Subject: Fan tray for our 1U access switch

Hello,

We need a plug-in fan tray for a 1U Ethernet switch, 5,000 a year. It fills a spare power-supply bay and blows the switch's warm air out to the aisle. Technicians will swap it with the switch running, by hand, with no tools and no loose parts to drop. It should be plain to see when it isn't fastened.

Seen from the aisle, the bay is 192 mm wide and nominally 40.8 high; ours run from 40.5 to 41.0. A roof rib, 14 wide and 3.5 deep, is centred 20 left of the middle and starts 25 behind the chassis face. A tray turned over must not go in. Two M3 nuts in the chassis face are 205 ± 0.3 apart, the left one 33 above the bay floor, the right one 7.4. Our blind-mate connector (four blades, sixteen pins, two guide posts) has its mating plane 135 behind the chassis face. It is centred 26.25 left of the middle, with its posts 14.8 above the bay floor.

The tray must carry off 150 W at no more than 15 K rise, even with one fan stopped, on 12 V and 2 A at most. The switch sets and reads each fan's speed and reads the tray's identity. A lamp shows whether all is well.

Pushing in or pulling out should take 60 N at most, and the handle must bear 150 N. Leave 20 mm of finger room behind the grip, yet nothing may stand more than 20 mm ahead of the chassis face with the cabinet door shut. Vent holes: 6 mm across at most. Mass: 0.9 kg at most. The metal case must earth itself to the bay's roof and floor, also after moving between switches. The front is painted our grey; the rooms are dry.

This is a mid-priced product. A sheet-metal shop with a small machining section will make it. There is money for two sheet-metal press tools, and nobody to weld.

Regards

---

**What the air and the bay demand**

Carrying 150 W at 15 K takes 150 / (1.2 × 1005 × 15) = 8.3 l/s, with one fan dead. The lowest bay is 40.5 mm high and 192 wide, so the case is 40 high and 191 wide. The other loads are a 60 N push, a 150 N pull on the handle, and whatever the earth contacts and the connector add to the sliding force.

**Three fans, and no sheet above or below them**

The largest catalogue fan for this height is 40 mm square. A 28 mm deep one gives 20 CFM (9.4 l/s) in free air and 330 Pa for 0.55 A. Two fans would leave one running, with only 1.1 l/s to spare for every loss. Four draw 2.2 A, over the limit, and four fans plus a 51.5 mm connector need 211.5 mm of width. Three draw 1.65 A and fit.

Inside a closed box of 1 mm sheet only 38 mm of height is left, which would force a smaller fan. So the floor and the roof stop at the fans, and the fans fill the full 40 mm. Strips of sheet run on between them to carry guides and screw tabs.

The fans sit at the rear, at 74 left, 21.5 right and 74 right of the middle. The wide gap takes the connector, and the roof rib passes above it. Fans right behind the grille would blow only through the holes over their own bores. From the rear, the air has about 107 mm of nearly empty box in which to spread over the whole front.

**Keying on the rib**

A channel 4 mm deep runs along the cover, 20 left of the middle. In the lowest bay the rib clears its floor by 0.95 mm. With the tray turned over, the rib meets the rim of the middle fan.

**A case in three pieces**

The front is painted, while the rest must stay bare to conduct. If the front were folded from the floor's sheet, the whole base would need masking. The case is therefore a base (floor and side walls), a cover and a faceplate, lapped and screwed because nobody can weld. The seams and threads of the faceplate are masked from the paint.

Base and cover are galvanised steel DX51D, 1 mm thick. They use about 57,000 mm² of sheet, or 0.45 kg. At 1.5 mm they would add 0.22 kg and take the 0.75 kg tray past its limit. The faceplate is 1.2 mm. Its upper flange screws to the cover and its lower one to the floor, so a pull reaches both halves.

Thin sheet leaves little depth for countersunk heads. The sixteen M3 case screws have a small head, 5 × 0.8 mm, lying 0.15 under the surface. A normal M3 countersunk head would not fit.

**Earthing in a bay that varies by half a millimetre**

Bought spring strips would stand more movement, but they are extra pieces to buy and fix. Instead, six tongues are punched in the floor and six in the cover, each ending in a dome. The free ends point forward, so the bay's mouth runs from root to dome and cannot catch them. The two rows lie 13.5 mm apart, so only six domes climb the mouth at once. Their crowns have a 1.4 mm radius to lead them in.

The case is 41.6 mm over the domes, so a 41.0 bay presses each in by 0.3, a 40.8 one by 0.4 and a 40.5 one by 0.55. Tongues 17 mm long and 3.6 wide at the root would be too stiff, at an estimated 21 N/mm. In a 40.8 bay the root would see 8 × 17 / (3.6 × 1² / 6) = 227 MPa, about the yield of this sheet, and the lower row might need 6 × 8 × 1.5 = 72 N to enter a sharp-edged mouth. In a 40.5 bay they would take a set.

The tongues are therefore 30 mm long and 5.6 wide at the root, for an estimated 7 N/mm. With the tray level, no dome can go in further than 0.6, where the floor or the cover's pads meet the bay. That takes 4.2 N, and the root sees 4.2 × 30 / (5.6 × 1² / 6) = 135 MPa, so they stay elastic in every bay. Lifting the front hard could press the upper domes in by their full 1.0, which takes 7 N each and brings the root to 225 MPa, about the yield.

**Fastening by thumb**

The chassis nuts call for M3 screws. A plain loose-fitting screw would not show whether it is done up. Here a spring holds each thumbscrew 4.5 mm out, with its tip hidden inside the ear. The thumb pushes it in against about 4 N. A turned ferrule, pressed into the ear, guides it and leaves 0.45 mm of float each way for finding the nut. A washer pressed on the shank keeps it captive. Done up, the thread reaches 4.4 mm past the chassis face.

The ears are 2 mm steel, screwed inside the side walls. One shape serves both sides, turned over.

**A handle that folds**

A fixed bow with 20 mm of finger room and an 8 mm grip would stand 28 mm out. A hinged bail hangs flat, 15.3 mm ahead of the chassis face, and swings up to pull. Raised, it leaves 27 mm behind the grip. The 6.5 mm rod sees at most 150 × 64 / 4 = 2,400 N·mm, or 89 MPa. Two slotted posts carry it on 2.5 mm pins and stop it just past 90 degrees.

**Connector and board**

The connector's mouth lies flush with the rear of the case. Its guide pockets gather 1.9 mm of offset. Ground blades lead the 12 V blades by 1 mm, and the signal pins come last. The board under it is to hold a fused, soft-started inlet, a fast fuse for each fan, the speed and tacho lines, the identity memory and the lamp's driver; this circuit is not drawn yet.

**Where the two press tools go**

One goes to the cover, which has a channel, pads, domes and a stepped lip to form. The other goes to the ear, at 10,000 a year. Base and faceplate are punched on the turret and folded on the brake. The base's countersunk holes are drilled afterwards in a jig, because some lie close to bends. Ferrules, posts and washers are turned from bar, the thumbscrews are cold headed, and the bail is bent from rod.

Fans, connector, lamp, pins, nuts, standoffs, grip tubing and the other screws are bought.

**Order of assembly**

Press the standoffs into the base and screw down the finished board. Set in the fans and drive the seven fan screws that pass through the base. Fit the ears with their thumbscrews. Build up the faceplate with handle and lamp, lay it just ahead of the case, and plug in all leads. Lower the cover, slide the faceplate on, then drive the remaining case screws and the last five fan screws.

**Check against the brief**

- Bay height: met at 40.8 and 41.0. At 40.5 it is to be tested, since the case is 40.4 mm over the cover's rubbing pads and folded sheet may use up the last 0.1 mm. The folding tolerance has to be worked out, and the pads lowered if it does.
- Bay width, rib, nuts and connector positions: met, with 191 mm in 192, 0.95 mm at the rib, nuts 0.15 mm off each way with the tray centred, against 0.45 of float, and the connector 0.5 mm off sideways against 1.9. Turned over, the tray is blocked, but by a plastic fan rim, so a hard shove could damage it. A steel tab must cover that rim before release.
- Cooling with one fan stopped: to be tested. I estimate 14 l/s before the switch's own resistance, and the dead fan leaks air back. The grille is only about 35% open, which costs flow.
- 12 V, 2 A: met when running, 1.65 A for the fans; the current at start is to be tested. Each fan is to have its own fast single-use fuse, under a slower main fuse. With resettable ones, a dead short may open the main fuse first and stop all three. The ratings still have to be worked out to pass the starting current. Whether the switch's feed and the soft start let through enough current to blow one is to be tested.
- Speed, identity and lamp functions, and swapping with the switch running: to be tested once the board's circuit is drawn.
- Sliding force of 60 N: to be tested, with at most about 43 N expected at 40.5. Finger drag is 12 × 2.8 × 0.2 = 7 N in a 40.8 bay and 12 × 3.9 × 0.2 = 9 N in a 40.5 one, and the connector adds an estimated 30 N, which makes 39 N. To enter a sharp-edged mouth on their 45-degree flanks, the lower domes need at most 6 × 4.2 × 1.5 = 38 N, while the upper ones drag with 5 N. That makes 43 N, and it comes from 10 to 9 mm before the tray is home, just ahead of the connector's contacts, which can touch only in the last 8.5 mm.
- Handle at 150 N: the rod holds, at 89 MPa against a yield of 235; the faceplate round the posts, and the ears if the thumbscrews are still done up, are to be tested.
- Finger room: met, 27 mm for the 20 asked.
- Front projection: met, 15.3 mm done up and 16.9 mm with the screws out, of 20 allowed.
- Vent holes: met, 5 mm corner to corner, under the limit of 6.
- Mass: met, about 0.75 kg against 0.9.
- Earthing: met by the sums above while the tray is level. Lifting the front hard may still bend the upper tongues for good, so pads like the rear ones have to be added beside them. Level, the tongues take no set at 40.5, so after a move to a 41.0 bay each dome still presses with about 0.3 × 7 = 2 N. Their force is to be checked on the first pieces.
- No tools, no loose parts, visible when undone: met, by captive thumbscrews that spring out 4.5 mm.
- Two press tools, no welding: met, with tools for cover and ear only, and a screwed case.
- Grey front, dry rooms: faceplate and ears are painted, and the other steel pieces we make are zinc or nickel plated or stainless. Bought steel parts with no finish named yet, such as the pivot pins, must be ordered plated or stainless. We still need the number of your grey.
- Price: not costed.

The board in the model below has no fuses yet. One shorted fan must not stop the rest, so that need is still missed and holds up release.

design.py (build123d, millimetres) builds the pieces and their assembly, and ends with product, the parts list, where each made piece names the folder of its shop programs. Its other words: bodies: what moves as one, the first standing still; joins: how the copies of a body hold; joints: a tree, each at 0 in the pose drawn; holds_by: the pair that keeps a setting, or hand, or load; flexible: thin and springy; stops: copies that meet at the end of a range; springs: their two ends; cables: drawn only; order: each copy with the way it comes from, and how far; show: about six seconds of the product at work; stands: false if it is held, hung or bolted down; mounted: what a wall, door or bench holds; along: threaded on before the wire is fixed; part_of: the larger machine; yearly: how many are made in a year; spec: the ratings, loads, sizes and flows of such a product; tools: tool points with their payload.

FILE: design.py
"""Plug-in fan tray for the supply bay of a 1U Ethernet switch."""
from math import radians, tan

from build123d import *


# Case
WIDTH, DEPTH, HEIGHT = 191, 137, 40
T, FACE_T, R = 1, 1.2, 1  # sheet, the faceplate's sheet, and inside bend radius
BEND = R + T
GAP = 0.3  # between sheet edges
SIDE, MID = WIDTH / 2, HEIGHT / 2
INSIDE = SIDE - T
BASE_FRONT, WALL_TOP, SILL_H, SILL_INSET = FACE_T + 0.2, 39.5, 5.3, 1.2
CHANNEL_X, CHANNEL_W, CHANNEL_DEEP, CHANNEL_Y, CHANNEL_SLOT = -20, 24, 4, 23, 2.5  # the key: it clears a rib in the bay
PAD_X, PAD_Y, PAD_D, PAD_H = (-76.5, -45.5, 19, 49.5, 80), 97, 11, 0.4
FLANGE, JOGGLE, JOGGLE_ANGLE = 10.5, 2.7, 35  # the faceplate's flanges, and the cover's step behind the upper one
LIP_W = 184  # the cover's lip under that flange
TOP_SCREWS = [(x, 6.5) for x in (-77, 0, 77)]
SCREW_D, SCREW_L, SCREW_HEAD, SCREW_RIM, SCREW_HEAD_H = 3, 5, 5, 0.2, 0.8  # M3 with a small undercut head
SINK_D, SINK_HOLE = 5.7, 4.3
SUNK = (SINK_D - SCREW_HEAD) / 2 - SCREW_RIM  # the heads lie this far under the sheet's face
M3_CLEAR, CLINCH_HOLE, COLLAR_H = 3.4, 4.2, 1.1

# Fans: standard 40 x 28, four holes on a 32 square
FAN, FAN_DEEP, FAN_HOLES, FAN_BORE, HUB_D, BLADES = 40, 28, 32, 38, 22, 5
FAN_X, FAN_Y = (-74, 21.5, 74), DEPTH - T
FAN_SCREW_D, FAN_SCREW_L, FAN_SCREW_HEAD, FAN_SCREW_HOLE = 4, 10, 5.8, 4.5
FAN_PLAY, FAN_END_PLAY = 0.5, 0.8
WINDOW_Y = FAN_Y - FAN_DEEP - FAN_END_PLAY
TAB, TAB_R, RIM, GUSSET = 8, 2, 3.5, (3, 5)  # tabs over the fans' corners, and the rim that links the outer ones
GUIDE_Y = 117  # guides beside the fans; ahead of them the edge stays back on the bend's start
TONGUES = [(a + FAN / 2 + FAN_PLAY, b - FAN / 2 - FAN_PLAY) for a, b in zip(FAN_X, FAN_X[1:])]  # between the fans
LOW, HIGH = MID - FAN_HOLES / 2, MID + FAN_HOLES / 2
FAN_COLUMNS = [x + side * FAN_HOLES / 2 for x in FAN_X for side in (-1, 1)]
COVER_FAN_SCREWS = [(x, HIGH) for x in FAN_COLUMNS[1:5]] + [(FAN_COLUMNS[4], LOW)]
BASE_FAN_SCREWS = [(x, z) for x in FAN_COLUMNS for z in (LOW, HIGH) if (x, z) not in COVER_FAN_SCREWS]
COVER_TABS = [(FLANGE + JOGGLE, 20.5), (96.5, WINDOW_Y)]
COVER_DROP = 5  # of the cover's side tabs and fan guides
LAP_X, LAP_Y, LAP_DROP = INSIDE - GAP / 2, (31.5, COVER_TABS[1][0] - T), 11  # the cover's flanges inside the walls
LAP_SCREWS = [(s, sum(LAP_Y) / 2, HEIGHT - 7) for s in (-1, 1)]

# Earth fingers: tongues of the case's own sheet, drawn free; a bay 40.8 high presses each dome in by 0.4
FINGER_PITCH = 27.8
TOP_FINGERS = [(x, 23.5) for x in (-70.5, -45, 0, 25.5, 51, 76.5)]
BOTTOM_FINGERS = [(FINGER_PITCH * (k - 2.5), 10) for k in range(6)]
FINGER_D, FINGER_L, FINGER_NECK, FINGER_ROOT = 5.5, 30, 2.4, 5.6  # long enough to stay elastic in the lowest bay
FINGER_SLOT = T
DOME_D, DOME_R, BOTTOM_DOME = 4, 0.4, 0.6
TOP_DOME = BOTTOM_DOME + PAD_H
CROWN_R = DOME_R + T  # outside, where it leads the dome in at the bay's mouth

# Faceplate
VENT_W, VENT_H, VENT_PITCH, VENT_TOP = 3, 4, (4.2, 5.4), 33.5
VENT_FIELDS = [(-19, 10, 0, 2), (-6, 13, 0, 2), (9, 13, 0, 2), (-21, 18, 2, 4), (4, 18, 2, 4)]  # first column, columns, first row, rows
VENTS = [((column + i) * VENT_PITCH[0], VENT_TOP - (row + j) * VENT_PITCH[1])
         for column, columns, row, rows in VENT_FIELDS for i in range(columns) for j in range(rows)]
SLIM_W, SLIM_VENTS = 2.2, [(-38.2, VENT_TOP - row * VENT_PITCH[1]) for row in range(2)]  # beside the left post
LAMP_X, LAMP_Z, LAMP_HOLE, LAMP_PITCH = -85.6, 30, 6.4, 2.54
FACE_TAB, FACE_TAB_Z = 13, (0, 11.5)  # side tabs with clinch nuts
FLOOR_SCREWS = [(2 * FINGER_PITCH * k, TOP_SCREWS[0][1]) for k in (-1, 0, 1)]  # into the lower flange
NOTCH_W, NOTCH_Y = 8, 6.2  # in that flange, over the fingers

# Ears and captive thumbscrews: M3 into the switch's chassis
EAR_T, EAR_TIP, EAR_IN, EAR_OUT, EAR_R = 2, 108, 7, 6, 1.5  # in and out: from the screw toward mid-height and away
THUMB_X, THUMB_Z = 102.5, 12.8  # from the middle: left high, right low
EAR_NOTCH_Y, EAR_NOTCH_Z = R + EAR_T + 2 * GAP, THUMB_Z - EAR_IN - GAP
LEG_L, LEG_OUT, LEG_SCREW_Y, LEG_SCREW_Z = 30, 4.5, (8, 24.5), THUMB_Z - 1  # the ear's leg with two clinch nuts
TAB_SCREWS = [(s, LEG_SCREW_Y[0], MID + s * z) for s in (-1, 1) for z in FACE_TAB_Z]
LEG_SCREWS = [(s, y, MID - s * LEG_SCREW_Z) for s in (-1, 1) for y in LEG_SCREW_Y]
SIDE_SCREWS = LEG_SCREWS + TAB_SCREWS + LAP_SCREWS
FERRULE_D, FERRULE_L, SEAT_D, SEAT_L, SEAT_PRESS = 7.5, 7.8, 6.7, 1.9, 0.04  # the seat is knurled
SHANK_D, FLOAT = 3.1, 0.45  # the screw floats this far each way
WASHER_D, WASHER_BORE, WASHER_T = 4.6, 3.05, 1.2  # it clears the thread and is pressed onto a knurl on the shank
FERRULE_BORE, WEB_BORE, WEB = WASHER_D + 2 * FLOAT, SHANK_D + 2 * FLOAT, (4.3, 5)
KNOB_D, KNOB_H, KNURLS, KNURL_DEEP, EDGE = 8, 2.6, 36, 0.18, 0.3
TRAVEL, THREAD_L, PITCH = 4.5, 4.5, 0.5
RELIEF_D = 2.3  # behind the thread, so that the knob seats before the nut meets the shank
DRIVE_W, CROSS_L, CROSS_DEEP, SLOT_DEEP = 1, 4.6, 1.7, 0.8  # the cross has straight walls
KNOB_Z = FERRULE_L + TRAVEL
THUMB_L = KNOB_Z + SEAT_L
SHANK_L = KNOB_Z - WEB[0] + WASHER_T
SPRING_D, SPRING_WIRE, SPRING_COILS, SPRING_FREE, SPRING_FITTED = 5.2, 0.4, 3, 8.6, KNOB_Z - WEB[1]

# Folding handle
POST_X, POST_Z, POST_D, POST_L, FORK_W, KNUCKLE_R = 32, 30.5, 7, 12.5, 2.8, 3
BAIL_D, BAIL_DROP, BAIL_R, TANG_W, SHOULDER = 6.5, 22, 10, 2.6, 3.45
PIVOT = POST_L - BAIL_D / 2
FORK_FLOOR = PIVOT - 3.6
PIN_D, PIN_L, PIN_SEAT, PIN_EYE = 2.5, 8, 2.48, 2.6
GRIP_D, GRIP_START = 8, 5.5  # as stretched over the rod
SWING = (-4.5, 93.5)

# Board and connectors; the board's origin lies midway between its screws
BOARD_AT, BOARD_T, BOARD_SCREWS, BOARD_HOLE = (sum(TONGUES[0]) / 2, 103, 4), 1.6, (-21, 21), 3.2
BOARD_W, BOARD_FRONT, BOARD_REAR = 50, -35, 26
BOARD_TOP = BOARD_AT[2] + BOARD_T
HEADER_W, HEADER_H, HEADER_DEEP = 51.5, 14.5, 22  # blind-mate header, 2 blades + 16 pins + 2 blades
HEADER_Y = DEPTH - BOARD_AT[1]  # its nose lies between the sill and the cover's flange
BLADE_X, PIN_PITCH, TAILS_Y = (-14.6, -8.25, 8.25, 14.6), 2.54, -16.5
HEADER_SCREWS = [(x, HEADER_Y + TAILS_Y) for x in BOARD_SCREWS]  # from under the board
HEADER_SCREW_D, HEADER_SCREW_L, HEADER_PILOT = 2.9, 9.5, 2.4
SOCKET_PITCH, SOCKET_H = 2, 6
FAN_SOCKETS, LAMP_SOCKET = [(x, -14) for x in (-7, 5, 17)], (-18, -14)
CLIPS, CLIP_EYE = [(-70, 60, 0), (25, 88, 90)], 5  # x, y and turn of the clips for the two long leads

X, Y, Z = Vector(1, 0, 0), Vector(0, 1, 0), Vector(0, 0, 1)
LIFT = Z * BOTTOM_DOME
REAR = Plane.XZ.offset(-DEPTH)
TO_FRONT, TO_REAR, TO_FLOOR = (90, 0, 0), (-90, 0, 0), (180, 0, 0)
UP = (Align.CENTER, Align.CENTER, Align.MIN)
DOWN = (Align.CENTER, Align.CENTER, Align.MAX)


def outline(*corners):
    """A flat shape from its corners, (u, v) or (u, v, radius)."""
    with BuildSketch() as shape:
        Polygon(*[corner[:2] for corner in corners], align=None)
        for u, v, radius in (corner for corner in corners if len(corner) == 3):
            fillet(shape.vertices().sort_by_distance((u, v, 0))[0], radius)
    return shape.sketch


def patch(u0, u1, v0, v1):
    return outline((u0, v0), (u1, v0), (u1, v1), (u0, v1))


def bend(start, end, leg_a, leg_b, t=T):
    """A square bend in the outside corner from start to end, between legs that run along leg_a and leg_b."""
    run = Vector(end) - Vector(start)
    with BuildPart() as corner:
        with BuildSketch(Plane(Vector(start) + (leg_a + leg_b) * (R + t), x_dir=-leg_a, z_dir=leg_a.cross(leg_b))):
            Circle(R + t)
            Circle(R, mode=Mode.SUBTRACT)
            Rectangle(R + t, R + t, align=Align.MIN, mode=Mode.INTERSECT)
        extrude(amount=run.length, dir=run.normalized())
    return corner.part


def section(middle, radius, t=T):
    """Formed sheet seen from its edge."""
    with BuildSketch() as shape:
        with BuildLine():
            FilletPolyline(*middle, radius=radius)
        trace(line_width=t)
    return shape.sketch


def finger_slot():
    """Round a tongue whose dome lies at the origin."""
    with BuildSketch() as shape:
        for grow, mode in ((FINGER_SLOT, Mode.ADD), (0, Mode.SUBTRACT)):
            head, neck, root = (size / 2 + grow for size in (FINGER_D, FINGER_NECK, FINGER_ROOT))
            Circle(head, mode=mode)
            Polygon((-neck, 0), (neck, 0), (neck, FINGER_D / 2), (root, FINGER_L), (-root, FINGER_L), (-neck, FINGER_D / 2), align=None, mode=mode)
    return shape.sketch


def dome(height, radius):
    """An emboss with walls at 45 degrees, rounded over its top."""
    with BuildPart() as cap:
        Cone(DOME_D / 2, DOME_D / 2 - height, height, align=UP)
        fillet(cap.edges().filter_by(GeomType.CIRCLE).sort_by(Axis.Z)[-1], radius)
    return cap.part


def on_rear(points):
    return [Location((x, DEPTH, z), TO_REAR) for x, z in points]


def on_sides(points, x=SIDE, facing=1):
    return [Location((s * x, y, z), (0, facing * s * 90, 0)) for s, y, z in points]


def make_base():
    flat, end = SIDE - BEND, DEPTH - BEND
    (a, b), (c, d) = TONGUES
    with BuildPart() as base:
        with BuildSketch():
            add(patch(-flat, flat, BASE_FRONT, WINDOW_Y))
            for left, right in TONGUES:
                add(patch(left + BEND, right - BEND, WINDOW_Y, end))
            with Locations(*BOTTOM_FINGERS):
                add(finger_slot(), mode=Mode.SUBTRACT)
            with Locations(*[(BOARD_AT[0] + x, BOARD_AT[1]) for x in BOARD_SCREWS]):
                Circle(CLINCH_HOLE / 2, mode=Mode.SUBTRACT)
        extrude(amount=T)
        for z, radius, mode in ((0, CROWN_R, Mode.ADD), (T, DOME_R, Mode.SUBTRACT)):
            with Locations(*[Location((x, y, z), TO_FLOOR) for x, y in BOTTOM_FINGERS]):
                add(dome(BOTTOM_DOME, radius), mode=mode)

        # Side walls, notched for the ears and the cover's tabs; their rear flanges carry the outer fans
        for s in (-1, 1):
            with BuildSketch(Plane.YZ.offset(s * SIDE)):
                add(patch(BASE_FRONT, WINDOW_Y, BEND, WALL_TOP))
                add(patch(WINDOW_Y, end, BEND, HEIGHT - BEND))
                add(patch(0, EAR_NOTCH_Y, MID - s * EAR_NOTCH_Z, MID - s * MID), mode=Mode.SUBTRACT)
                for front, back in COVER_TABS:
                    add(patch(front - GAP, back + GAP, HEIGHT - COVER_DROP - GAP, HEIGHT), mode=Mode.SUBTRACT)
            extrude(amount=T, dir=-s * X)
            add(bend((s * SIDE, EAR_NOTCH_Y if s > 0 else BASE_FRONT, 0), (s * SIDE, WINDOW_Y, 0), -s * X, Z))
            add(bend((s * SIDE, DEPTH, BEND), (s * SIDE, DEPTH, HEIGHT - BEND), -s * X, -Y))
            tip, rim = FAN_X[2] + FAN / 2 - TAB, SIDE - RIM
            half = [(flat, BEND), (rim, 0), (tip, 0, TAB_R), (tip, TAB, TAB_R), (rim - GUSSET[0], TAB), (rim, TAB + GUSSET[1])]
            with BuildSketch(REAR):
                add(outline(*[(s * x, z, *r) for x, z, *r in half], *[(s * x, HEIGHT - z, *r) for x, z, *r in half[::-1]]))
            extrude(amount=T)

        # Guides beside the fans; three turn into a tab for a fan screw, the fourth is low to clear the brake's punch
        for x, s in ((a, -1), (b, 1), (c, -1), (d, 1)):
            add(bend((x, GUIDE_Y, 0), (x, end, 0), -s * X, Z))
            with BuildSketch(Plane.YZ.offset(x)):
                add(patch(GUIDE_Y, end, BEND, SILL_H if x == d else TAB))
            extrude(amount=T, dir=-s * X)
            if x != d:
                root, tip = x + s * R, x + s * (FAN_PLAY + TAB)
                add(bend((x - s * T, DEPTH, BEND), (x - s * T, DEPTH, TAB), s * X, -Y))
                with BuildSketch(REAR):
                    add(outline((root, BEND), (root + s, 0), (tip, 0, TAB_R), (tip, TAB, TAB_R), (root, TAB)))
                extrude(amount=T)

        # Sill under the connector
        left, right = a + BEND + SILL_INSET, b - BEND - SILL_INSET
        add(bend((left, DEPTH, 0), (right, DEPTH, 0), -Y, Z))
        with BuildSketch(REAR):
            add(outline((left, BEND), (right, BEND), (right, SILL_H, TAB_R), (left, SILL_H, TAB_R)))
        extrude(amount=T)

        with Locations(*on_rear(BASE_FAN_SCREWS)):
            CounterSinkHole(FAN_SCREW_HOLE / 2, FAN_SCREW_HEAD / 2, T, 90)
        with Locations(*on_sides(SIDE_SCREWS), *[Location((x, y, 0), TO_FLOOR) for x, y in FLOOR_SCREWS]):
            CounterSinkHole(SINK_HOLE / 2, SINK_D / 2, T, 90)
    return base.part


def make_cover():
    edge, flat, end, top = INSIDE - GAP, SIDE - BEND, DEPTH - BEND, HEIGHT - BEND
    (a, b), (c, d) = TONGUES
    rim = CHANNEL_W / 2 + 1
    left, right = CHANNEL_X - rim, CHANNEL_X + rim
    with BuildPart() as cover:
        with BuildSketch(Plane.XY.offset(HEIGHT)):
            add(patch(-flat, flat, FLANGE + JOGGLE, WINDOW_Y))
            add(patch(-edge, edge, COVER_TABS[0][1] + T, LAP_Y[0] - T))
            for s in (-1, 1):
                add(patch(s * (LAP_X - BEND), s * SIDE, LAP_Y[0] - T, LAP_Y[1] + T), mode=Mode.SUBTRACT)
            for x0, x1 in TONGUES:
                add(patch(x0 + BEND, x1 - BEND, WINDOW_Y, end))
            add(outline((left, end), (left, CHANNEL_Y - CHANNEL_SLOT, 1), (right, CHANNEL_Y - CHANNEL_SLOT, 1), (right, end)), mode=Mode.SUBTRACT)
            with Locations(*TOP_FINGERS):
                add(finger_slot(), mode=Mode.SUBTRACT)
        extrude(amount=-T)

        # Key channel, rubbing pads and the fingers' domes
        high, floor = HEIGHT - T / 2, CHANNEL_W / 2 - CHANNEL_DEEP
        half = [(rim, high), (CHANNEL_W / 2, high), (floor, high - CHANNEL_DEEP)]
        with BuildSketch(Plane.XZ.offset(-end)):
            add(section([(CHANNEL_X - x, z) for x, z in half] + [(CHANNEL_X + x, z) for x, z in half[::-1]], 2 * T))
        extrude(amount=end - CHANNEL_Y)
        for z, radius, mode in ((HEIGHT, CROWN_R, Mode.ADD), (HEIGHT - T, DOME_R, Mode.SUBTRACT)):
            with Locations(*[(x, PAD_Y, z) for x in PAD_X]):
                Cone(PAD_D / 2, PAD_D / 2 - PAD_H, PAD_H, align=UP, mode=mode)
            with Locations(*[(x, y, z) for x, y in TOP_FINGERS]):
                add(dome(TOP_DOME, radius), mode=mode)

        # The front lip steps down under the faceplate
        lip, run, skew = HEIGHT - FACE_T, FACE_T / tan(radians(JOGGLE_ANGLE)), T * tan(radians(JOGGLE_ANGLE / 2))
        ramp = FLANGE + skew
        with BuildSketch(Plane.YZ):
            add(outline((BEND + GAP, lip), (ramp, lip, R), (ramp + run, HEIGHT, BEND), (FLANGE + JOGGLE, HEIGHT), (FLANGE + JOGGLE, HEIGHT - T),
                        (ramp + run + skew, HEIGHT - T, R), (ramp + skew, lip - T, BEND), (BEND + GAP, lip - T)))
        extrude(amount=LIP_W / 2, both=True)

        # Side tabs, side flanges and fan guides
        for x, s, y0, y1, drop in [*[(s * SIDE, s, *span, COVER_DROP) for s in (-1, 1) for span in COVER_TABS],
                                   *[(s * LAP_X, s, *LAP_Y, LAP_DROP) for s in (-1, 1)],
                                   *[(x, s, GUIDE_Y, end - T, COVER_DROP) for tongue in TONGUES for x, s in zip(tongue, (-1, 1))]]:
            add(bend((x, y0, HEIGHT), (x, y1, HEIGHT), -s * X, -Z))
            with BuildSketch(Plane.YZ.offset(x)):
                add(patch(y0, y1, HEIGHT - drop, top))
            extrude(amount=T, dir=-s * X)

        # Rear flanges: over the connector, and between the right-hand fans
        for x0, x1 in ((a + BEND, left), (right, b - BEND), (c + BEND, d - BEND)):
            add(bend((x0, DEPTH, HEIGHT), (x1, DEPTH, HEIGHT), -Y, -Z))

        def lug(x, s):
            """Round a fan's upper corner, from the bend outward and down."""
            tip = x + s * (FAN_PLAY + TAB)
            return [(x - s * BEND, top), (x - s * BEND, top - T), (x, top - T), (x + s * 1.5, HEIGHT), (tip, HEIGHT, TAB_R),
                    (tip, HEIGHT - TAB, TAB_R), (x + s, HEIGHT - TAB, 1)]

        sill, notch, foot = BOARD_TOP + HEADER_H + GAP, HEIGHT - CHANNEL_DEEP - T, d + FAN_PLAY + TAB
        with BuildSketch(REAR):
            add(outline(*lug(a, -1), (a - 1, sill, TAB_R), (b + 1, sill, TAB_R), *lug(b, 1)[::-1],
                        (right, top), (right, notch), (left, notch), (left, top)))
            add(outline(*lug(c, -1), (c - 1, TAB + 2), (c + T + GAP, TAB + GAP), (c + T + GAP, 0, 1), (foot, 0, TAB_R), (foot, TAB, TAB_R),
                        (d + 1, TAB, 1), *lug(d, 1)[::-1]))
        extrude(amount=T)

        # Tapped collars in the lip and the side flanges
        with Locations(*[(x, y, lip) for x, y in TOP_SCREWS], *on_sides(LAP_SCREWS, LAP_X)):
            Cylinder((SCREW_D + T) / 2, T + COLLAR_H, align=DOWN)
            Hole(SCREW_D / 2, T + COLLAR_H)
        with Locations(*on_rear(COVER_FAN_SCREWS)):
            CounterSinkHole(FAN_SCREW_HOLE / 2, FAN_SCREW_HEAD / 2, T, 90)
    return cover.part

def make_faceplate():
    turn = R + FACE_T
    flat, foot, top = LAP_X - turn, T + turn, HEIGHT - turn
    tabs = {-1: (foot + GAP, MID + EAR_NOTCH_Z), 1: (MID - EAR_NOTCH_Z, top - T)}
    with BuildPart() as plate:
        with BuildSketch(Plane.XZ):
            add(patch(-flat, flat, foot, top))
            with Locations((-POST_X, POST_Z), (POST_X, POST_Z)):
                Circle(M3_CLEAR / 2, mode=Mode.SUBTRACT)
            with Locations((LAMP_X, LAMP_Z)):
                Circle(LAMP_HOLE / 2, mode=Mode.SUBTRACT)
        extrude(amount=-FACE_T)

        add(bend((-flat, 0, HEIGHT), (flat, 0, HEIGHT), Y, -Z, FACE_T))
        with BuildSketch(Plane.XY.offset(HEIGHT)):
            add(patch(-flat, INSIDE - GAP, turn, FLANGE))
        extrude(amount=-FACE_T)
        with Locations(*[(x, y, HEIGHT) for x, y in TOP_SCREWS]):
            CounterSinkHole(SINK_HOLE / 2, SINK_D / 2, FACE_T, 90)

        # The lower flange laps the floor, which is screwed to its tapped collars
        add(bend((-flat, 0, T), (flat, 0, T), Y, Z, FACE_T))
        with BuildSketch(Plane.XY.offset(T)):
            add(patch(-flat, flat, turn, FLANGE))
            for x, _ in BOTTOM_FINGERS:
                add(patch(x - NOTCH_W / 2, x + NOTCH_W / 2, NOTCH_Y, FLANGE), mode=Mode.SUBTRACT)
        extrude(amount=FACE_T)
        with Locations(*[(x, y, T) for x, y in FLOOR_SCREWS]):
            Cylinder((SCREW_D + FACE_T) / 2, FACE_T + COLLAR_H, align=UP)
            Hole(SCREW_D / 2, FACE_T + COLLAR_H)

        for s, (low, high) in tabs.items():
            add(bend((s * LAP_X, 0, low), (s * LAP_X, 0, high), -s * X, Y, FACE_T))
            with BuildSketch(Plane.YZ.offset(s * LAP_X)):
                add(patch(turn, FACE_TAB, low, high))
            extrude(amount=FACE_T, dir=-s * X)
        with Locations(*on_sides(TAB_SCREWS, LAP_X)):
            Hole(CLINCH_HOLE / 2, FACE_T)

        with Locations(*[(x, 0, z) for x, z in SLIM_VENTS]):
            Box(SLIM_W, 3 * FACE_T, VENT_H, mode=Mode.SUBTRACT)
        with Locations(*[(x, 0, z) for x, z in VENTS]):
            Box(VENT_W, 3 * FACE_T, VENT_H, mode=Mode.SUBTRACT)
    return plate.part

def make_ear():
    """As on the left, with its screw at z = 0; turned over, it is the right one."""
    corner, flat = EAR_T - INSIDE, -INSIDE - R
    with BuildPart() as ear:
        with BuildSketch(Plane.XZ):
            add(outline((flat, -EAR_IN), (flat, EAR_OUT), (-EAR_TIP, EAR_OUT, EAR_R), (-EAR_TIP, -EAR_IN, EAR_R)))
            with Locations((-THUMB_X, 0)):
                Circle(SEAT_D / 2, mode=Mode.SUBTRACT)
        extrude(amount=-EAR_T)
        add(bend((corner, 0, -EAR_IN), (corner, 0, EAR_OUT), -X, Y, EAR_T))
        with BuildSketch(Plane.YZ.offset(-INSIDE)):
            add(outline((R + EAR_T, -EAR_IN), (LEG_L, -EAR_IN, EAR_R), (LEG_L, LEG_OUT, EAR_R), (R + EAR_T + 0.5, LEG_OUT), (R + EAR_T, EAR_OUT)))
        extrude(amount=EAR_T)
        with Locations(*on_sides([(-1, y, LEG_SCREW_Z - THUMB_Z) for y in LEG_SCREW_Y], INSIDE)):
            Hole(CLINCH_HOLE / 2, EAR_T)
    return ear.part


def make_post():
    with BuildPart() as post:
        Cylinder(POST_D / 2, POST_L, align=UP)
        with BuildSketch(Plane.YZ):  # the lower corner lets the bail's shoulder pass, the upper one stops it
            add(outline((-BAIL_D / 2, 0), (POST_D, 0), (POST_D, POST_L), (-BAIL_D / 2, POST_L, KNUCKLE_R)))
            add(patch(-POST_D, 0, 0, POST_L - KNUCKLE_R))
        extrude(amount=POST_D, both=True, mode=Mode.INTERSECT)
        with Locations((0, 0, FORK_FLOOR)):
            Box(FORK_W, 2 * POST_D, POST_L, align=UP, mode=Mode.SUBTRACT)
        Cylinder(SCREW_D / 2, FORK_FLOOR, align=UP, mode=Mode.SUBTRACT)
        with Locations(Location((0, 0, PIVOT), (0, 90, 0))):
            Hole(PIN_SEAT / 2)
    return post.part


def bail_rod(diameter, top, bore=0):
    with BuildPart() as rod:
        with BuildLine(Plane.XZ):
            FilletPolyline((-POST_X, top), (-POST_X, -BAIL_DROP), (POST_X, -BAIL_DROP), (POST_X, top), radius=BAIL_R)
        with BuildSketch(Plane((-POST_X, 0, top))):
            Circle(diameter / 2)
            if bore:
                Circle(bore / 2, mode=Mode.SUBTRACT)
        sweep()
    return rod.part


def make_bail():
    """Hanging from its pivot, the x axis."""
    end = BAIL_D / 2
    with BuildPart() as bail:
        add(bail_rod(BAIL_D, end))
        with Locations(*[(x + s * (TANG_W + BAIL_D) / 2, 0, -SHOULDER) for x in (-POST_X, POST_X) for s in (-1, 1)]):
            Box(BAIL_D, 2 * BAIL_D, 2 * BAIL_D, align=UP, mode=Mode.SUBTRACT)
        with BuildSketch(Plane.YZ):
            add(patch(-BAIL_D, BAIL_D, end - KNUCKLE_R, BAIL_D))
            add(outline((-end, -end), (end, -end), (end, end, KNUCKLE_R), (-end, end, KNUCKLE_R)), mode=Mode.SUBTRACT)
            Circle(PIN_EYE / 2)
        extrude(amount=2 * POST_X, both=True, mode=Mode.SUBTRACT)
    return bail.part


def make_grip():
    return bail_rod(GRIP_D, -GRIP_START, BAIL_D)


def make_ferrule():
    """z = 0 is the ear's front face."""
    with BuildPart() as ferrule:
        Cylinder(FERRULE_D / 2, FERRULE_L, align=UP)
        Cylinder((SEAT_D + SEAT_PRESS) / 2, SEAT_L, align=DOWN)
        rims = ferrule.edges().filter_by(GeomType.CIRCLE).sort_by(Axis.Z)
        chamfer([rims[0], rims[-1]], EDGE)
        Hole(WEB_BORE / 2)
        with Locations((0, 0, WEB[1])):
            Cylinder(FERRULE_BORE / 2, FERRULE_L, align=UP, mode=Mode.SUBTRACT)
        with Locations((0, 0, WEB[0])):
            Cylinder(FERRULE_BORE / 2, FERRULE_L, align=DOWN, mode=Mode.SUBTRACT)
    return ferrule.part


def cross(length, width):
    with BuildSketch() as shape:
        Rectangle(length, width)
        Rectangle(width, length)
    return shape.sketch


def knurl():
    return outline(*[tuple(X.rotate(Axis.Z, 180 * k / KNURLS) * (KNOB_D / 2 - k % 2 * KNURL_DEEP))[:2] for k in range(2 * KNURLS)])


def make_thumbscrew():
    """z = 0 is the underside of the knob."""
    with BuildPart() as screw:
        Cylinder(KNOB_D / 2 + 0.05, KNOB_H, align=UP)
        chamfer(screw.edges().filter_by(GeomType.CIRCLE), EDGE + 0.05)
        with BuildSketch():
            add(knurl())
        extrude(amount=KNOB_H, mode=Mode.INTERSECT)
        Cylinder(RELIEF_D / 2, THUMB_L, align=DOWN)
        with Locations((0, 0, -THUMB_L)):
            Cylinder(SCREW_D / 2, THREAD_L, align=UP)
        chamfer(screw.edges().filter_by(GeomType.CIRCLE).sort_by(Axis.Z)[0], 0.4)
        Cylinder(SHANK_D / 2, SHANK_L, align=DOWN)
        with BuildSketch(Plane.XY.offset(KNOB_H)):
            add(cross(CROSS_L, DRIVE_W))
        extrude(amount=-CROSS_DEEP, mode=Mode.SUBTRACT)
        with Locations((0, 0, KNOB_H)):
            Box(2 * KNOB_D, DRIVE_W, SLOT_DEEP, align=DOWN, mode=Mode.SUBTRACT)
    return screw.part


def tube(outside, inside, length):
    with BuildPart() as ring:
        Cylinder(outside / 2, length, align=UP)
        Hole(inside / 2)
    return ring.part


def make_retaining_washer():
    return tube(WASHER_D, WASHER_BORE, WASHER_T)


def make_spring():
    return tube(SPRING_D, SPRING_D - 2 * SPRING_WIRE, SPRING_FITTED)


def make_board():
    with BuildPart() as board:
        with BuildSketch():
            add(patch(-BOARD_W / 2, BOARD_W / 2, BOARD_FRONT, BOARD_REAR))
            with Locations(*[(x, 0) for x in BOARD_SCREWS], *HEADER_SCREWS):
                Circle(BOARD_HOLE / 2, mode=Mode.SUBTRACT)
        extrude(amount=BOARD_T)
    return board.part


# Bought parts

def make_fan_frame():
    """z = 0 is the inlet face; the air runs toward -z."""
    with BuildPart() as frame:
        for z in (-3, -FAN_DEEP):
            with BuildSketch(Plane.XY.offset(z)):
                RectangleRounded(FAN, FAN, 3.5)
            extrude(amount=3)
        chamfer(frame.faces().sort_by(Axis.Z)[-1].edges(), 0.4)
        with BuildSketch(Plane.XY.offset(-1)):
            Circle(FAN / 2 + 1)
            with GridLocations(FAN_HOLES, FAN_HOLES, 2, 2):
                Circle(3.4)
            Rectangle(FAN - 0.4, FAN - 0.4, mode=Mode.INTERSECT)
        extrude(amount=2 - FAN_DEEP)
        Hole(FAN_BORE / 2)
        with GridLocations(FAN_HOLES, FAN_HOLES, 2, 2):
            Hole(1.7)
        with BuildSketch(Plane.XY.offset(-FAN_DEEP)):  # motor seat and struts
            Circle(HUB_D / 2)
            with PolarLocations(FAN_BORE / 2 - 4.5, 4, 45):
                Rectangle(10, 1.2)
        extrude(amount=5)
        with Locations((0, 0, 5 - FAN_DEEP)):
            Hole(1.55, 4)
    return frame.part


def make_fan_rotor():
    with BuildPart() as rotor:
        with BuildSketch(Plane.XZ):
            Polygon((0, -1), (9.5, -1), (HUB_D / 2, -4), (HUB_D / 2, -22.5), (1.5, -22.5), (1.5, -26.5), (0, -26.5), align=None)
        revolve()
        with BuildSketch(Plane.XY.offset(-1)):  # balancing pockets and the shaft's end
            with PolarLocations(6.9, 10):
                Rectangle(1, 3.2)
            Circle(1.2)
        extrude(amount=-0.8, mode=Mode.SUBTRACT)
        root, tip, start = HUB_D / 2 - 0.5, FAN_BORE / 2 - 0.7, (0, 0, -4.5)  # the blades begin behind the hub's nose
        blade = Solid.extrude_linear_with_rotation(patch(root, tip, -1, 1).face().moved(Location(start)), start, (0, 0, -14), 60)
        with PolarLocations(0, BLADES):
            add(blade)
    return rotor.part


def make_header():
    """Standing on z = 0, its mouth in y = 0."""
    with BuildPart() as housing:
        Box(HEADER_W, HEADER_DEEP, HEADER_H, align=(Align.CENTER, Align.MAX, Align.MIN))
        with BuildSketch(Plane.XZ):
            add(patch(-19, 19, 1, HEADER_H - 0.8))
            with Locations((0, 9)):
                SlotOverall(HEADER_W - 2.5, 4.8)  # pockets for the host's guide posts
        extrude(amount=11, mode=Mode.SUBTRACT)
        chamfer(housing.faces().sort_by(Axis.Y)[-1].inner_wires()[0].edges(), 0.6)
        with Locations(*[(x, y - HEADER_Y) for x, y in HEADER_SCREWS]):
            Cylinder(HEADER_PILOT / 2, HEADER_SCREW_L, align=UP, mode=Mode.SUBTRACT)
        add(make_contacts(), mode=Mode.SUBTRACT)
    return housing.part


def make_contacts():
    """Ground blades lead, then 12 V, then the signals."""
    with BuildPart() as contacts:
        with Locations((0, TAILS_Y, 0)):
            Box(33, 9, 12, align=UP)
        for x in BLADE_X:
            with BuildSketch(Plane.XZ.offset(-TAILS_Y)):
                with Locations((x - 0.8, 7.2), (x + 0.8, 7.2)):
                    Rectangle(0.5, 5.2)
            extrude(amount=TAILS_Y + (2.5 if x < 0 else 3.5))
        with BuildSketch(Plane.XZ.offset(-TAILS_Y)):
            with Locations((0, 6.6)), GridLocations(PIN_PITCH, PIN_PITCH, 4, 4):
                Rectangle(0.64, 0.64)
        extrude(amount=TAILS_Y + 5)
    return contacts.part


def make_socket(ways):
    with BuildPart() as socket:
        Box(SOCKET_PITCH * (ways + 1), 4.5, SOCKET_H, align=UP)
        with Locations((0, 0, 1.5)):
            Box(SOCKET_PITCH * ways + 1, 3.5, SOCKET_H, align=UP, mode=Mode.SUBTRACT)
    return socket.part


def make_plug(ways):
    """z = 0 is the board's top, as for its socket."""
    with BuildPart() as plug:
        with Locations((0, 0, 1.5)):
            Box(SOCKET_PITCH * ways + 1, 3.54, SOCKET_H, align=UP)
        with Locations((0, 0, SOCKET_H + 0.5)):
            Box(SOCKET_PITCH * (ways + 1), 4.5, 1.5, align=UP)
    return plug.part


def make_lamp_holder():
    """z = 0 is the faceplate's front; four legs catch behind it and round the lamp's flange."""
    r = LAMP_HOLE / 2
    with BuildPart() as holder:
        with BuildSketch(Plane.XZ):
            Polygon((2.5, 1), (3.5, 1), (4, 0.5), (4, 0), (r - 0.05, 0), (r - 0.05, -FACE_T - 0.2), (r + 0.3, -FACE_T - 0.2), (r + 0.3, -5), (r - 0.1, -6),
                    (2.9, -6), (2.6, -5), (2.95, -5), (2.95, -4), (2.5, -4), align=None)
        revolve()
        with BuildSketch():
            add(cross(2 * LAMP_HOLE, 1))
        extrude(amount=-6, mode=Mode.SUBTRACT)
    return holder.part


def make_lamp():
    with BuildPart() as lamp:
        with BuildSketch(Plane.XZ):
            add(outline((0, -5), (2.9, -5), (2.9, -4), (2.5, -4), (2.5, 4, 2.4), (0, 4)))
        revolve()
        with Locations((0, 0, -5)), GridLocations(LAMP_PITCH, 0, 3, 1):
            Box(0.5, 0.5, 4, align=DOWN)
    return lamp.part


def screw(diameter, length, head=0, height=0.9, rim=0):
    """With the bearing face of a pan head, or the top of a countersunk head, in z = 0."""
    with BuildPart() as body:
        Cylinder(diameter / 2, length, align=DOWN)
        chamfer(body.edges().filter_by(GeomType.CIRCLE).sort_by(Axis.Z)[0], 0.35)
        if head:
            Cone(head / 2 + rim - height, head / 2 + rim, height, align=DOWN)
            Cylinder(head / 2, length, align=DOWN, mode=Mode.INTERSECT)
        else:
            Cylinder(2.8, 2.4, align=UP)
            chamfer(body.edges().filter_by(GeomType.CIRCLE).sort_by(Axis.Z)[-1], 1.2)
        top = 0 if head else 2.4
        with Locations((0, 0, top)), PolarLocations(0, 2, 0, 180):
            add(extrude(Plane.XZ * outline((-1.7, 0), (-0.4, -1.6), (0.4, -1.6), (1.7, 0)), 0.4, both=True, mode=Mode.PRIVATE), mode=Mode.SUBTRACT)
    return body.part


def make_clinch_nut():
    with BuildPart() as nut:
        Cylinder(3.15, 1.5, align=UP)
        Cylinder(CLINCH_HOLE / 2, 0.9, align=DOWN)
        Hole(SCREW_D / 2)
    return nut.part


def make_pin():
    with BuildPart() as pin:
        Cylinder(PIN_D / 2, PIN_L, align=UP)
        chamfer(pin.edges().filter_by(GeomType.CIRCLE), 0.25)
    return pin.part


def make_clip():
    """Stuck on at z = 0; the lead runs along y."""
    with BuildPart() as clip:
        Box(12, 12, 1, align=UP)
        with BuildSketch(Plane.XZ):
            with Locations((0, 1 + CLIP_EYE / 2)):
                RectangleRounded(CLIP_EYE + 2, CLIP_EYE + 2, 1.5)
                RectangleRounded(CLIP_EYE, CLIP_EYE, 0.5, mode=Mode.SUBTRACT)
            add(patch(0, CLIP_EYE, 1, 1.8), mode=Mode.SUBTRACT)
        extrude(amount=3, both=True)
    return clip.part


def on_board(x, y):
    return Vector(BOARD_AT) + (x, y, BOARD_T)


THUMBS = [Vector(s * THUMB_X, 0, MID - s * THUMB_Z) for s in (-1, 1)]
POSTS = [Vector(s * POST_X, 0, POST_Z) for s in (-1, 1)]
FANS = [Vector(x, FAN_Y, MID) for x in FAN_X]
LAMP_CLIP, FAN_CLIP = [Vector(x, y, T + 1 + CLIP_EYE / 2) for x, y, _ in CLIPS]
HINGE, LAMP = Vector(0, -PIVOT, POST_Z), Vector(LAMP_X, 0, LAMP_Z)

if __name__ == "__main__":
    washer, ear, post, ferrule, thumbscrew, spring = make_retaining_washer(), make_ear(), make_post(), make_ferrule(), make_thumbscrew(), make_spring()
    frame, rotor, socket, plug, nut, pin = make_fan_frame(), make_fan_rotor(), make_socket(4), make_plug(4), make_clinch_nut(), make_pin()
    case_screw, pan_screw = screw(SCREW_D, SCREW_L, SCREW_HEAD, SCREW_HEAD_H, SCREW_RIM), screw(SCREW_D, SCREW_L)
    fan_screw, header_screw = screw(FAN_SCREW_D, FAN_SCREW_L, FAN_SCREW_HEAD), screw(HEADER_SCREW_D, HEADER_SCREW_L)
    standoff, clip = tube(CLINCH_HOLE, SCREW_D, BOARD_AT[2]), make_clip()
    assembly = Compound(children=[
        Location() * make_base(),  # Base-1
        Location() * make_cover(),  # Cover-1
        Location() * make_faceplate(),  # Faceplate-1
        *[Location((0, 0, at.Z), (0, turn, 0)) * ear for at, turn in zip(THUMBS, (0, 180))],  # Ear
        *[Location(at, TO_FRONT) * ferrule for at in THUMBS],  # Ferrule
        *[Location(at - Y * WEB[1], TO_FRONT) * spring for at in THUMBS],  # Spring
        *[Location(at - Y * KNOB_Z, (90, 0, turn)) * thumbscrew for at, turn in zip(THUMBS, (80, 20))],  # Thumbscrew
        *[Location(at - Y * (WEB[0] - WASHER_T), TO_FRONT) * washer for at in THUMBS],  # Retaining washer
        *[Location(at, TO_FRONT) * post for at in POSTS],  # Post
        Location(HINGE) * make_bail(),  # Bail-1
        Location(HINGE) * make_grip(),  # Grip-1
        *[Location(at - Y * PIVOT - X * PIN_L / 2, (0, 90, 0)) * pin for at in POSTS],  # Pivot pin
        Location(LAMP, TO_FRONT) * make_lamp_holder(),  # Lamp holder-1
        Location(LAMP, TO_FRONT) * make_lamp(),  # Lamp-1
        *[Location(at, TO_REAR) * frame for at in FANS],  # Fan frame
        *[Location(at, TO_REAR) * rotor for at in FANS],  # Fan rotor
        Location(BOARD_AT) * make_board(),  # Board-1
        Location(on_board(0, HEADER_Y)) * make_header(),  # Connector housing-1
        Location(on_board(0, HEADER_Y)) * make_contacts(),  # Connector contacts-1
        *[Location(on_board(*at) - Z * BOARD_T, TO_FLOOR) * header_screw for at in HEADER_SCREWS],  # Header screw
        *[Location(on_board(*at)) * socket for at in FAN_SOCKETS],  # Fan socket
        *[Location(on_board(*at)) * plug for at in FAN_SOCKETS],  # Fan plug
        Location(on_board(*LAMP_SOCKET)) * make_socket(3),  # Lamp socket-1
        Location(on_board(*LAMP_SOCKET)) * make_plug(3),  # Lamp plug-1
        *[Location((x, y, T), (0, 0, turn)) * clip for x, y, turn in CLIPS],  # Cable clip
        *[Location(on_board(x, 0) - Z * BOARD_TOP) * standoff for x in BOARD_SCREWS],  # Standoff
        *[place * nut for place in on_sides(TAB_SCREWS, LAP_X - FACE_T, -1)],  # Clinch nut
        *[place * nut for place in on_sides(LEG_SCREWS, INSIDE - EAR_T, -1)],  # Clinch nut
        *[Location(on_board(x, 0)) * pan_screw for x in BOARD_SCREWS],  # Pan screw
        *[Location(at + Y * FACE_T, TO_REAR) * pan_screw for at in POSTS],  # Pan screw
        *[place * fan_screw for place in on_rear(BASE_FAN_SCREWS + COVER_FAN_SCREWS)],  # Fan screw
        *[place * case_screw for place in on_sides(SIDE_SCREWS, SIDE - SUNK)],  # Case screw
        *[Location((x, y, HEIGHT - SUNK)) * case_screw for x, y in TOP_SCREWS],  # Case screw
        *[Location((x, y, SUNK), TO_FLOOR) * case_screw for x, y in FLOOR_SCREWS],  # Case screw
    ])
    assembly.move(Location(LIFT))


def copies(piece, first, last):
    return [f"{piece}-{n}" for n in range(first, last + 1)]


def put(names, way, travel=30):
    return {"put": names, "from": way, "travel": travel}


def lead(start, way, bends, socket, ways, colours):
    """Wires from a fan or the lamp to its plug."""
    wires = []
    for k, colour in enumerate(colours):
        spread = k - (ways - 1) / 2
        end = on_board(*socket) + (spread * SOCKET_PITCH, 0, SOCKET_H + 2)
        wires.append({"d": 1, "finish": f"{colour} plastic", "through": [
            ["case", LIFT + start(spread), way], *[["case", LIFT + at + Z * 1.1 * spread, along] for at, along in bends], ["case", LIFT + end, -Z]]})
    return wires


def fan_lead(fan, socket, run_y, clips):
    way = X if fan.X < on_board(*socket).X else -X
    exit_ = fan + way * (FAN_BORE / 2 + 0.5) - Y * FAN_DEEP
    bends = [(at, way) for at in (*clips, Vector(on_board(*socket).X, run_y, MID + 2) - way * 9)]
    return lead(lambda k: exit_ + Z * 1.1 * k, -Y, bends, socket, 4, ("black", "red", "yellow", "blue"))


GREY, BLACK = "#a2a5a8 paint", "#1c1c1e plastic"
FAN_UNIT = "fan 40 x 28 12 V 6.6 W 20 CFM 330 Pa, PWM and tacho"
CONNECTOR_UNIT = "right-angle blind-mate connector, 4 blades 30 A and 16 pins, guide pockets that gather 1.9 of offset"


def thread(diameter, pitch, start, length):
    return [{"male": True, "d": diameter, "pitch": pitch, "from": [0, 0, -start], "to": [0, 0, -length]}]


product = {
    "name": "Switch fan tray",
    "yearly": 5000,
    "pieces": {
        "Base": {"folder": "base", "material": "galvanised steel DX51D", "finish": "zinc steel"},
        "Cover": {"folder": "cover", "material": "galvanised steel DX51D", "finish": "zinc steel"},
        "Faceplate": {"folder": "faceplate", "material": "galvanised steel DX51D", "finish": GREY},
        "Ear": {"folder": "ear", "material": "steel DC01", "finish": GREY},
        "Ferrule": {"folder": "ferrule", "material": "free-cutting steel 11SMnPb30", "finish": "nickel"},

        "Spring": {"folder": "spring", "material": "stainless steel 304", "finish": "stainless steel"},
        "Thumbscrew": {"folder": "thumbscrew", "material": "cold-heading steel C10C", "finish": "nickel"},
        "Retaining washer": {"folder": "retaining_washer", "material": "brass C360", "finish": "brass"},
        "Post": {"folder": "post", "material": "free-cutting steel 11SMnPb30", "finish": "nickel"},
        "Bail": {"folder": "bail", "material": "mild steel S235", "finish": "nickel"},
        "Board": {"folder": "board", "material": "FR4", "finish": "green plastic"},
        "Grip": {"bought": "soft tubing, bore 6, wall 0.8", "material": "TPE", "finish": "#38383a plastic", "grams": 2},
        "Pivot pin": {"bought": f"ISO2338 {PIN_D}x{PIN_L}"},
        "Lamp holder": {"bought": "snap-in panel bezel, 5 mm, for a 6.4 hole", "material": "PA6 V0", "finish": BLACK, "flexible": True},
        "Lamp": {"bought": "5 mm LED, green and red, common anode, 10 mA, with sleeved leads", "material": "PC", "finish": "#a9b3a9 plastic"},
        "Fan frame": {"bought": FAN_UNIT, "material": "PBT-GF30 V0", "finish": BLACK, "grams": 32},
        "Fan rotor": {"bought": FAN_UNIT, "material": "PBT-GF30 V0", "finish": BLACK, "grams": 17},
        "Connector housing": {"bought": CONNECTOR_UNIT, "material": "PA6-GF30 V0", "finish": BLACK, "grams": 9},
        "Connector contacts": {"bought": CONNECTOR_UNIT, "material": "phosphor bronze", "finish": "nickel", "grams": 9},
        "Fan socket": {"bought": "wire-to-board header PH 2.0, 4 pins, 2 A", "finish": "white plastic", "grams": 0.3},
        "Fan plug": {"bought": "crimp plug PH 2.0, 4 pins, 2 A", "finish": "white plastic", "grams": 0.2},
        "Lamp socket": {"bought": "wire-to-board header PH 2.0, 3 pins, 2 A", "finish": "white plastic", "grams": 0.3},
        "Lamp plug": {"bought": "crimp plug PH 2.0, 3 pins, 2 A", "finish": "white plastic", "grams": 0.2},
        "Cable clip": {"bought": "self-adhesive cable clip 12 x 12", "material": "PA6 V0", "finish": "white plastic", "grams": 0.4},
        "Standoff": {"bought": f"STANDOFF M3x{BOARD_AT[2]}"},
        "Clinch nut": {"bought": "CLINCH M3"},
        "Pan screw": {"bought": f"ISO7045 M3x{SCREW_L}, thread lock"},
        "Header screw": {"bought": f"TAPPING {HEADER_SCREW_D}x{HEADER_SCREW_L}"},
        "Fan screw": {"bought": "countersunk thread-forming fan screw 4 x 10", "material": "steel", "finish": "zinc steel",
                      "threads": thread(FAN_SCREW_D, -1.4, T, FAN_SCREW_L)},
        "Case screw": {"bought": f"countersunk screw M3x{SCREW_L}, small undercut head {SCREW_HEAD} x {SCREW_HEAD_H}, thread lock", "material": "steel", "finish": "zinc steel",
                       "threads": thread(SCREW_D, PITCH, SCREW_HEAD_H, SCREW_L)},
    },
    "bodies": {
        "case": ["Base-1"],
        "handle": ["Bail-1", "Grip-1"],
        **{f"thumbscrew {n}": [f"Thumbscrew-{n}", f"Retaining washer-{n}"] for n in (1, 2)},
        **{f"rotor {n}": [f"Fan rotor-{n}"] for n in (1, 2, 3)},
    },

    "joins": [
        *[[name, "Base-1", "press"] for name in copies("Standoff", 1, 2)],
        *[[name, "Faceplate-1", "press"] for name in copies("Clinch nut", 1, 4)],
        *[[name, f"Ear-{n}", "press"] for n in (1, 2) for name in copies("Clinch nut", 2 * n + 3, 2 * n + 4)],
        *[[name, "Base-1", "glue"] for name in copies("Cable clip", 1, 2)],  # by their own adhesive pads
        *[[f"Ferrule-{n}", f"Ear-{n}", "press"] for n in (1, 2)],
        *[[f"Retaining washer-{n}", f"Thumbscrew-{n}", "press"] for n in (1, 2)],
        *[[f"Pivot pin-{n}", f"Post-{n}", "press"] for n in (1, 2)],
        ["Grip-1", "Bail-1", "press"],
        ["Lamp holder-1", "Faceplate-1", "snap"], ["Lamp-1", "Lamp holder-1", "snap"],
        *[[name, "Board-1", "solder"] for name in ["Connector contacts-1", "Lamp socket-1", *copies("Fan socket", 1, 3)]],
        # The plugs hold by friction and a small detent, and pull out by hand
        *[[f"Fan plug-{n}", f"Fan socket-{n}", "press"] for n in (1, 2, 3)],
        ["Lamp plug-1", "Lamp socket-1", "press"],
    ],
    "joints": [
        {"name": "handle", "type": "hinge", "on": "case", "moves": "handle", "at": LIFT + HINGE, "axis": -X, "range": SWING, "holds_by": "hand"},
        # Free in its ferrule; in the chassis's nut a thumbscrew advances one pitch a turn
        *[{"name": f"thumbscrew {n}", "type": "turn-slide", "on": "case", "moves": f"thumbscrew {n}", "at": LIFT + at, "axis": Y, "range": [0, TRAVEL]}
          for n, at in enumerate(THUMBS, 1)],
        *[{"name": f"fan {n}", "type": "hinge", "on": "case", "moves": f"rotor {n}", "at": LIFT + at, "axis": Y} for n, at in enumerate(FANS, 1)],
    ],
    "stops": [
        *[{"joint": "handle", "at": angle, "between": ["Bail-1", "Post-1"]} for angle in SWING],
        *[{"joint": f"thumbscrew {n}.slide", "at": at, "between": [f"{piece}-{n}", f"Ferrule-{n}"]}
          for n in (1, 2) for at, piece in ((0, "Retaining washer"), (TRAVEL, "Thumbscrew"))],
    ],
    "springs": [{"copy": f"Spring-{n}", "from": ["case", LIFT + at - Y * WEB[1]], "to": [f"thumbscrew {n}", LIFT + at - Y * KNOB_Z]} for n, at in enumerate(THUMBS, 1)],
    "cables": [
        *[wire for run in zip(FANS, FAN_SOCKETS, (96, 98, 90), ([], [], [FAN_CLIP])) for wire in fan_lead(*run)],
        # The lamp's lead has a loop of slack, so that the faceplate comes off
        *lead(lambda k: LAMP + Y * 9 + X * LAMP_PITCH * k, Y, [(Vector(-45, 30, MID), Y), (LAMP_CLIP, Y), (Vector(-52, 80, MID + 2), X + Y)],
              LAMP_SOCKET, 3, ("green", "white", "red")),
    ],
    "order": [
        {"put": ["Base-1"]},
        put(copies("Standoff", 1, 2), -Z),
        {"group": "board", "steps": [
            {"put": ["Board-1"]}, put(["Connector housing-1", "Connector contacts-1"], Z), put(copies("Header screw", 1, 2), -Z),
            put([*copies("Fan socket", 1, 3), "Lamp socket-1"], Z)]},
        put(["@board"], Z, 45),
        put(copies("Pan screw", 1, 2), Z, 45),
        *[put([f"Fan frame-{n}", f"Fan rotor-{n}"], Z, 45) for n in (1, 2, 3)],
        put(copies("Fan screw", 1, 7), Y),
        *[step for n, way in ((1, -X), (2, X)) for step in (
            {"group": f"ear {n}", "steps": [
                {"put": [f"Ear-{n}"]}, put(copies("Clinch nut", 2 * n + 3, 2 * n + 4), -way), put([f"Ferrule-{n}"], -Y),
                put([f"Spring-{n}"], -Y), put([f"Thumbscrew-{n}"], -Y), put([f"Retaining washer-{n}"], Y)]},
            put([f"@ear {n}"], -Y, 40), put(copies("Case screw", 2 * n - 1, 2 * n), way))],
        {"group": "handle", "steps": [
            {"put": ["Bail-1"]}, {"put": ["Grip-1"], "along": "Bail-1"}, put(copies("Post", 1, 2), Y),
            put(["Pivot pin-1"], -X), put(["Pivot pin-2"], X)]},
        {"group": "front", "steps": [
            {"put": ["Faceplate-1"]}, put(copies("Clinch nut", 1, 2), X), put(copies("Clinch nut", 3, 4), -X),
            put(["@handle"], -Y), put(copies("Pan screw", 3, 4), Y), put(["Lamp holder-1"], -Y), put(["Lamp-1"], Y)]},
        # The finished front lies just ahead of the case while its lamp is plugged in and the cover goes on
        put(copies("Cable clip", 1, 2), Z, 45),
        put([*copies("Fan plug", 1, 3), "Lamp plug-1"], Z, 45),
        put(["Cover-1"], Z, 45),
        put(["@front"], -Y),
        put(copies("Case screw", 14, 16), -Z), put(copies("Case screw", 11, 13), Z),
        put([*copies("Case screw", 5, 6), "Case screw-9"], -X), put([*copies("Case screw", 7, 8), "Case screw-10"], X),
        put(copies("Fan screw", 8, 12), Y),
    ],
    "show": [
        {"move": {"handle": 90}, "seconds": 1},
        {"move": {f"thumbscrew {n}.{motion}": to for n in (1, 2) for motion, to in (("slide", TRAVEL), ("turn", 360 * TRAVEL / PITCH))}, "seconds": 1.5},
        {"move": {"handle": 0}, "light": True, "seconds": 0.8},
        {"move": {f"fan {n}": 2880 for n in (1, 2, 3)}, "light": True, "seconds": 3, "steady": True},
    ],
    "stands": False, "part_of": "1U Ethernet switch",
    "mounted": ["Ear-1", "Ear-2"],  # the thumbscrews clamp them to the chassis; the bay only guides the case
    "spec": {
        "size": [2 * EAR_TIP, None, None], "grams": 750, "volts": 12, "watts": 20,
        "mates": [["Fan frame-1", "fan 40"], ["Thumbscrew-1", "M3"], ["Thumbscrew-2", "M3"]],
        "swap": {"pull": -Y, "grip": "Grip-1", "release": "thumbscrew 1", "tools": False, "undo": copies("Thumbscrew", 1, 2)},
        "air": {"in": Y, "watts": 150, "rise": 15},
        "loads": [{"on": "Bail-1", "newtons": 150, "way": -Y}],
    },
}
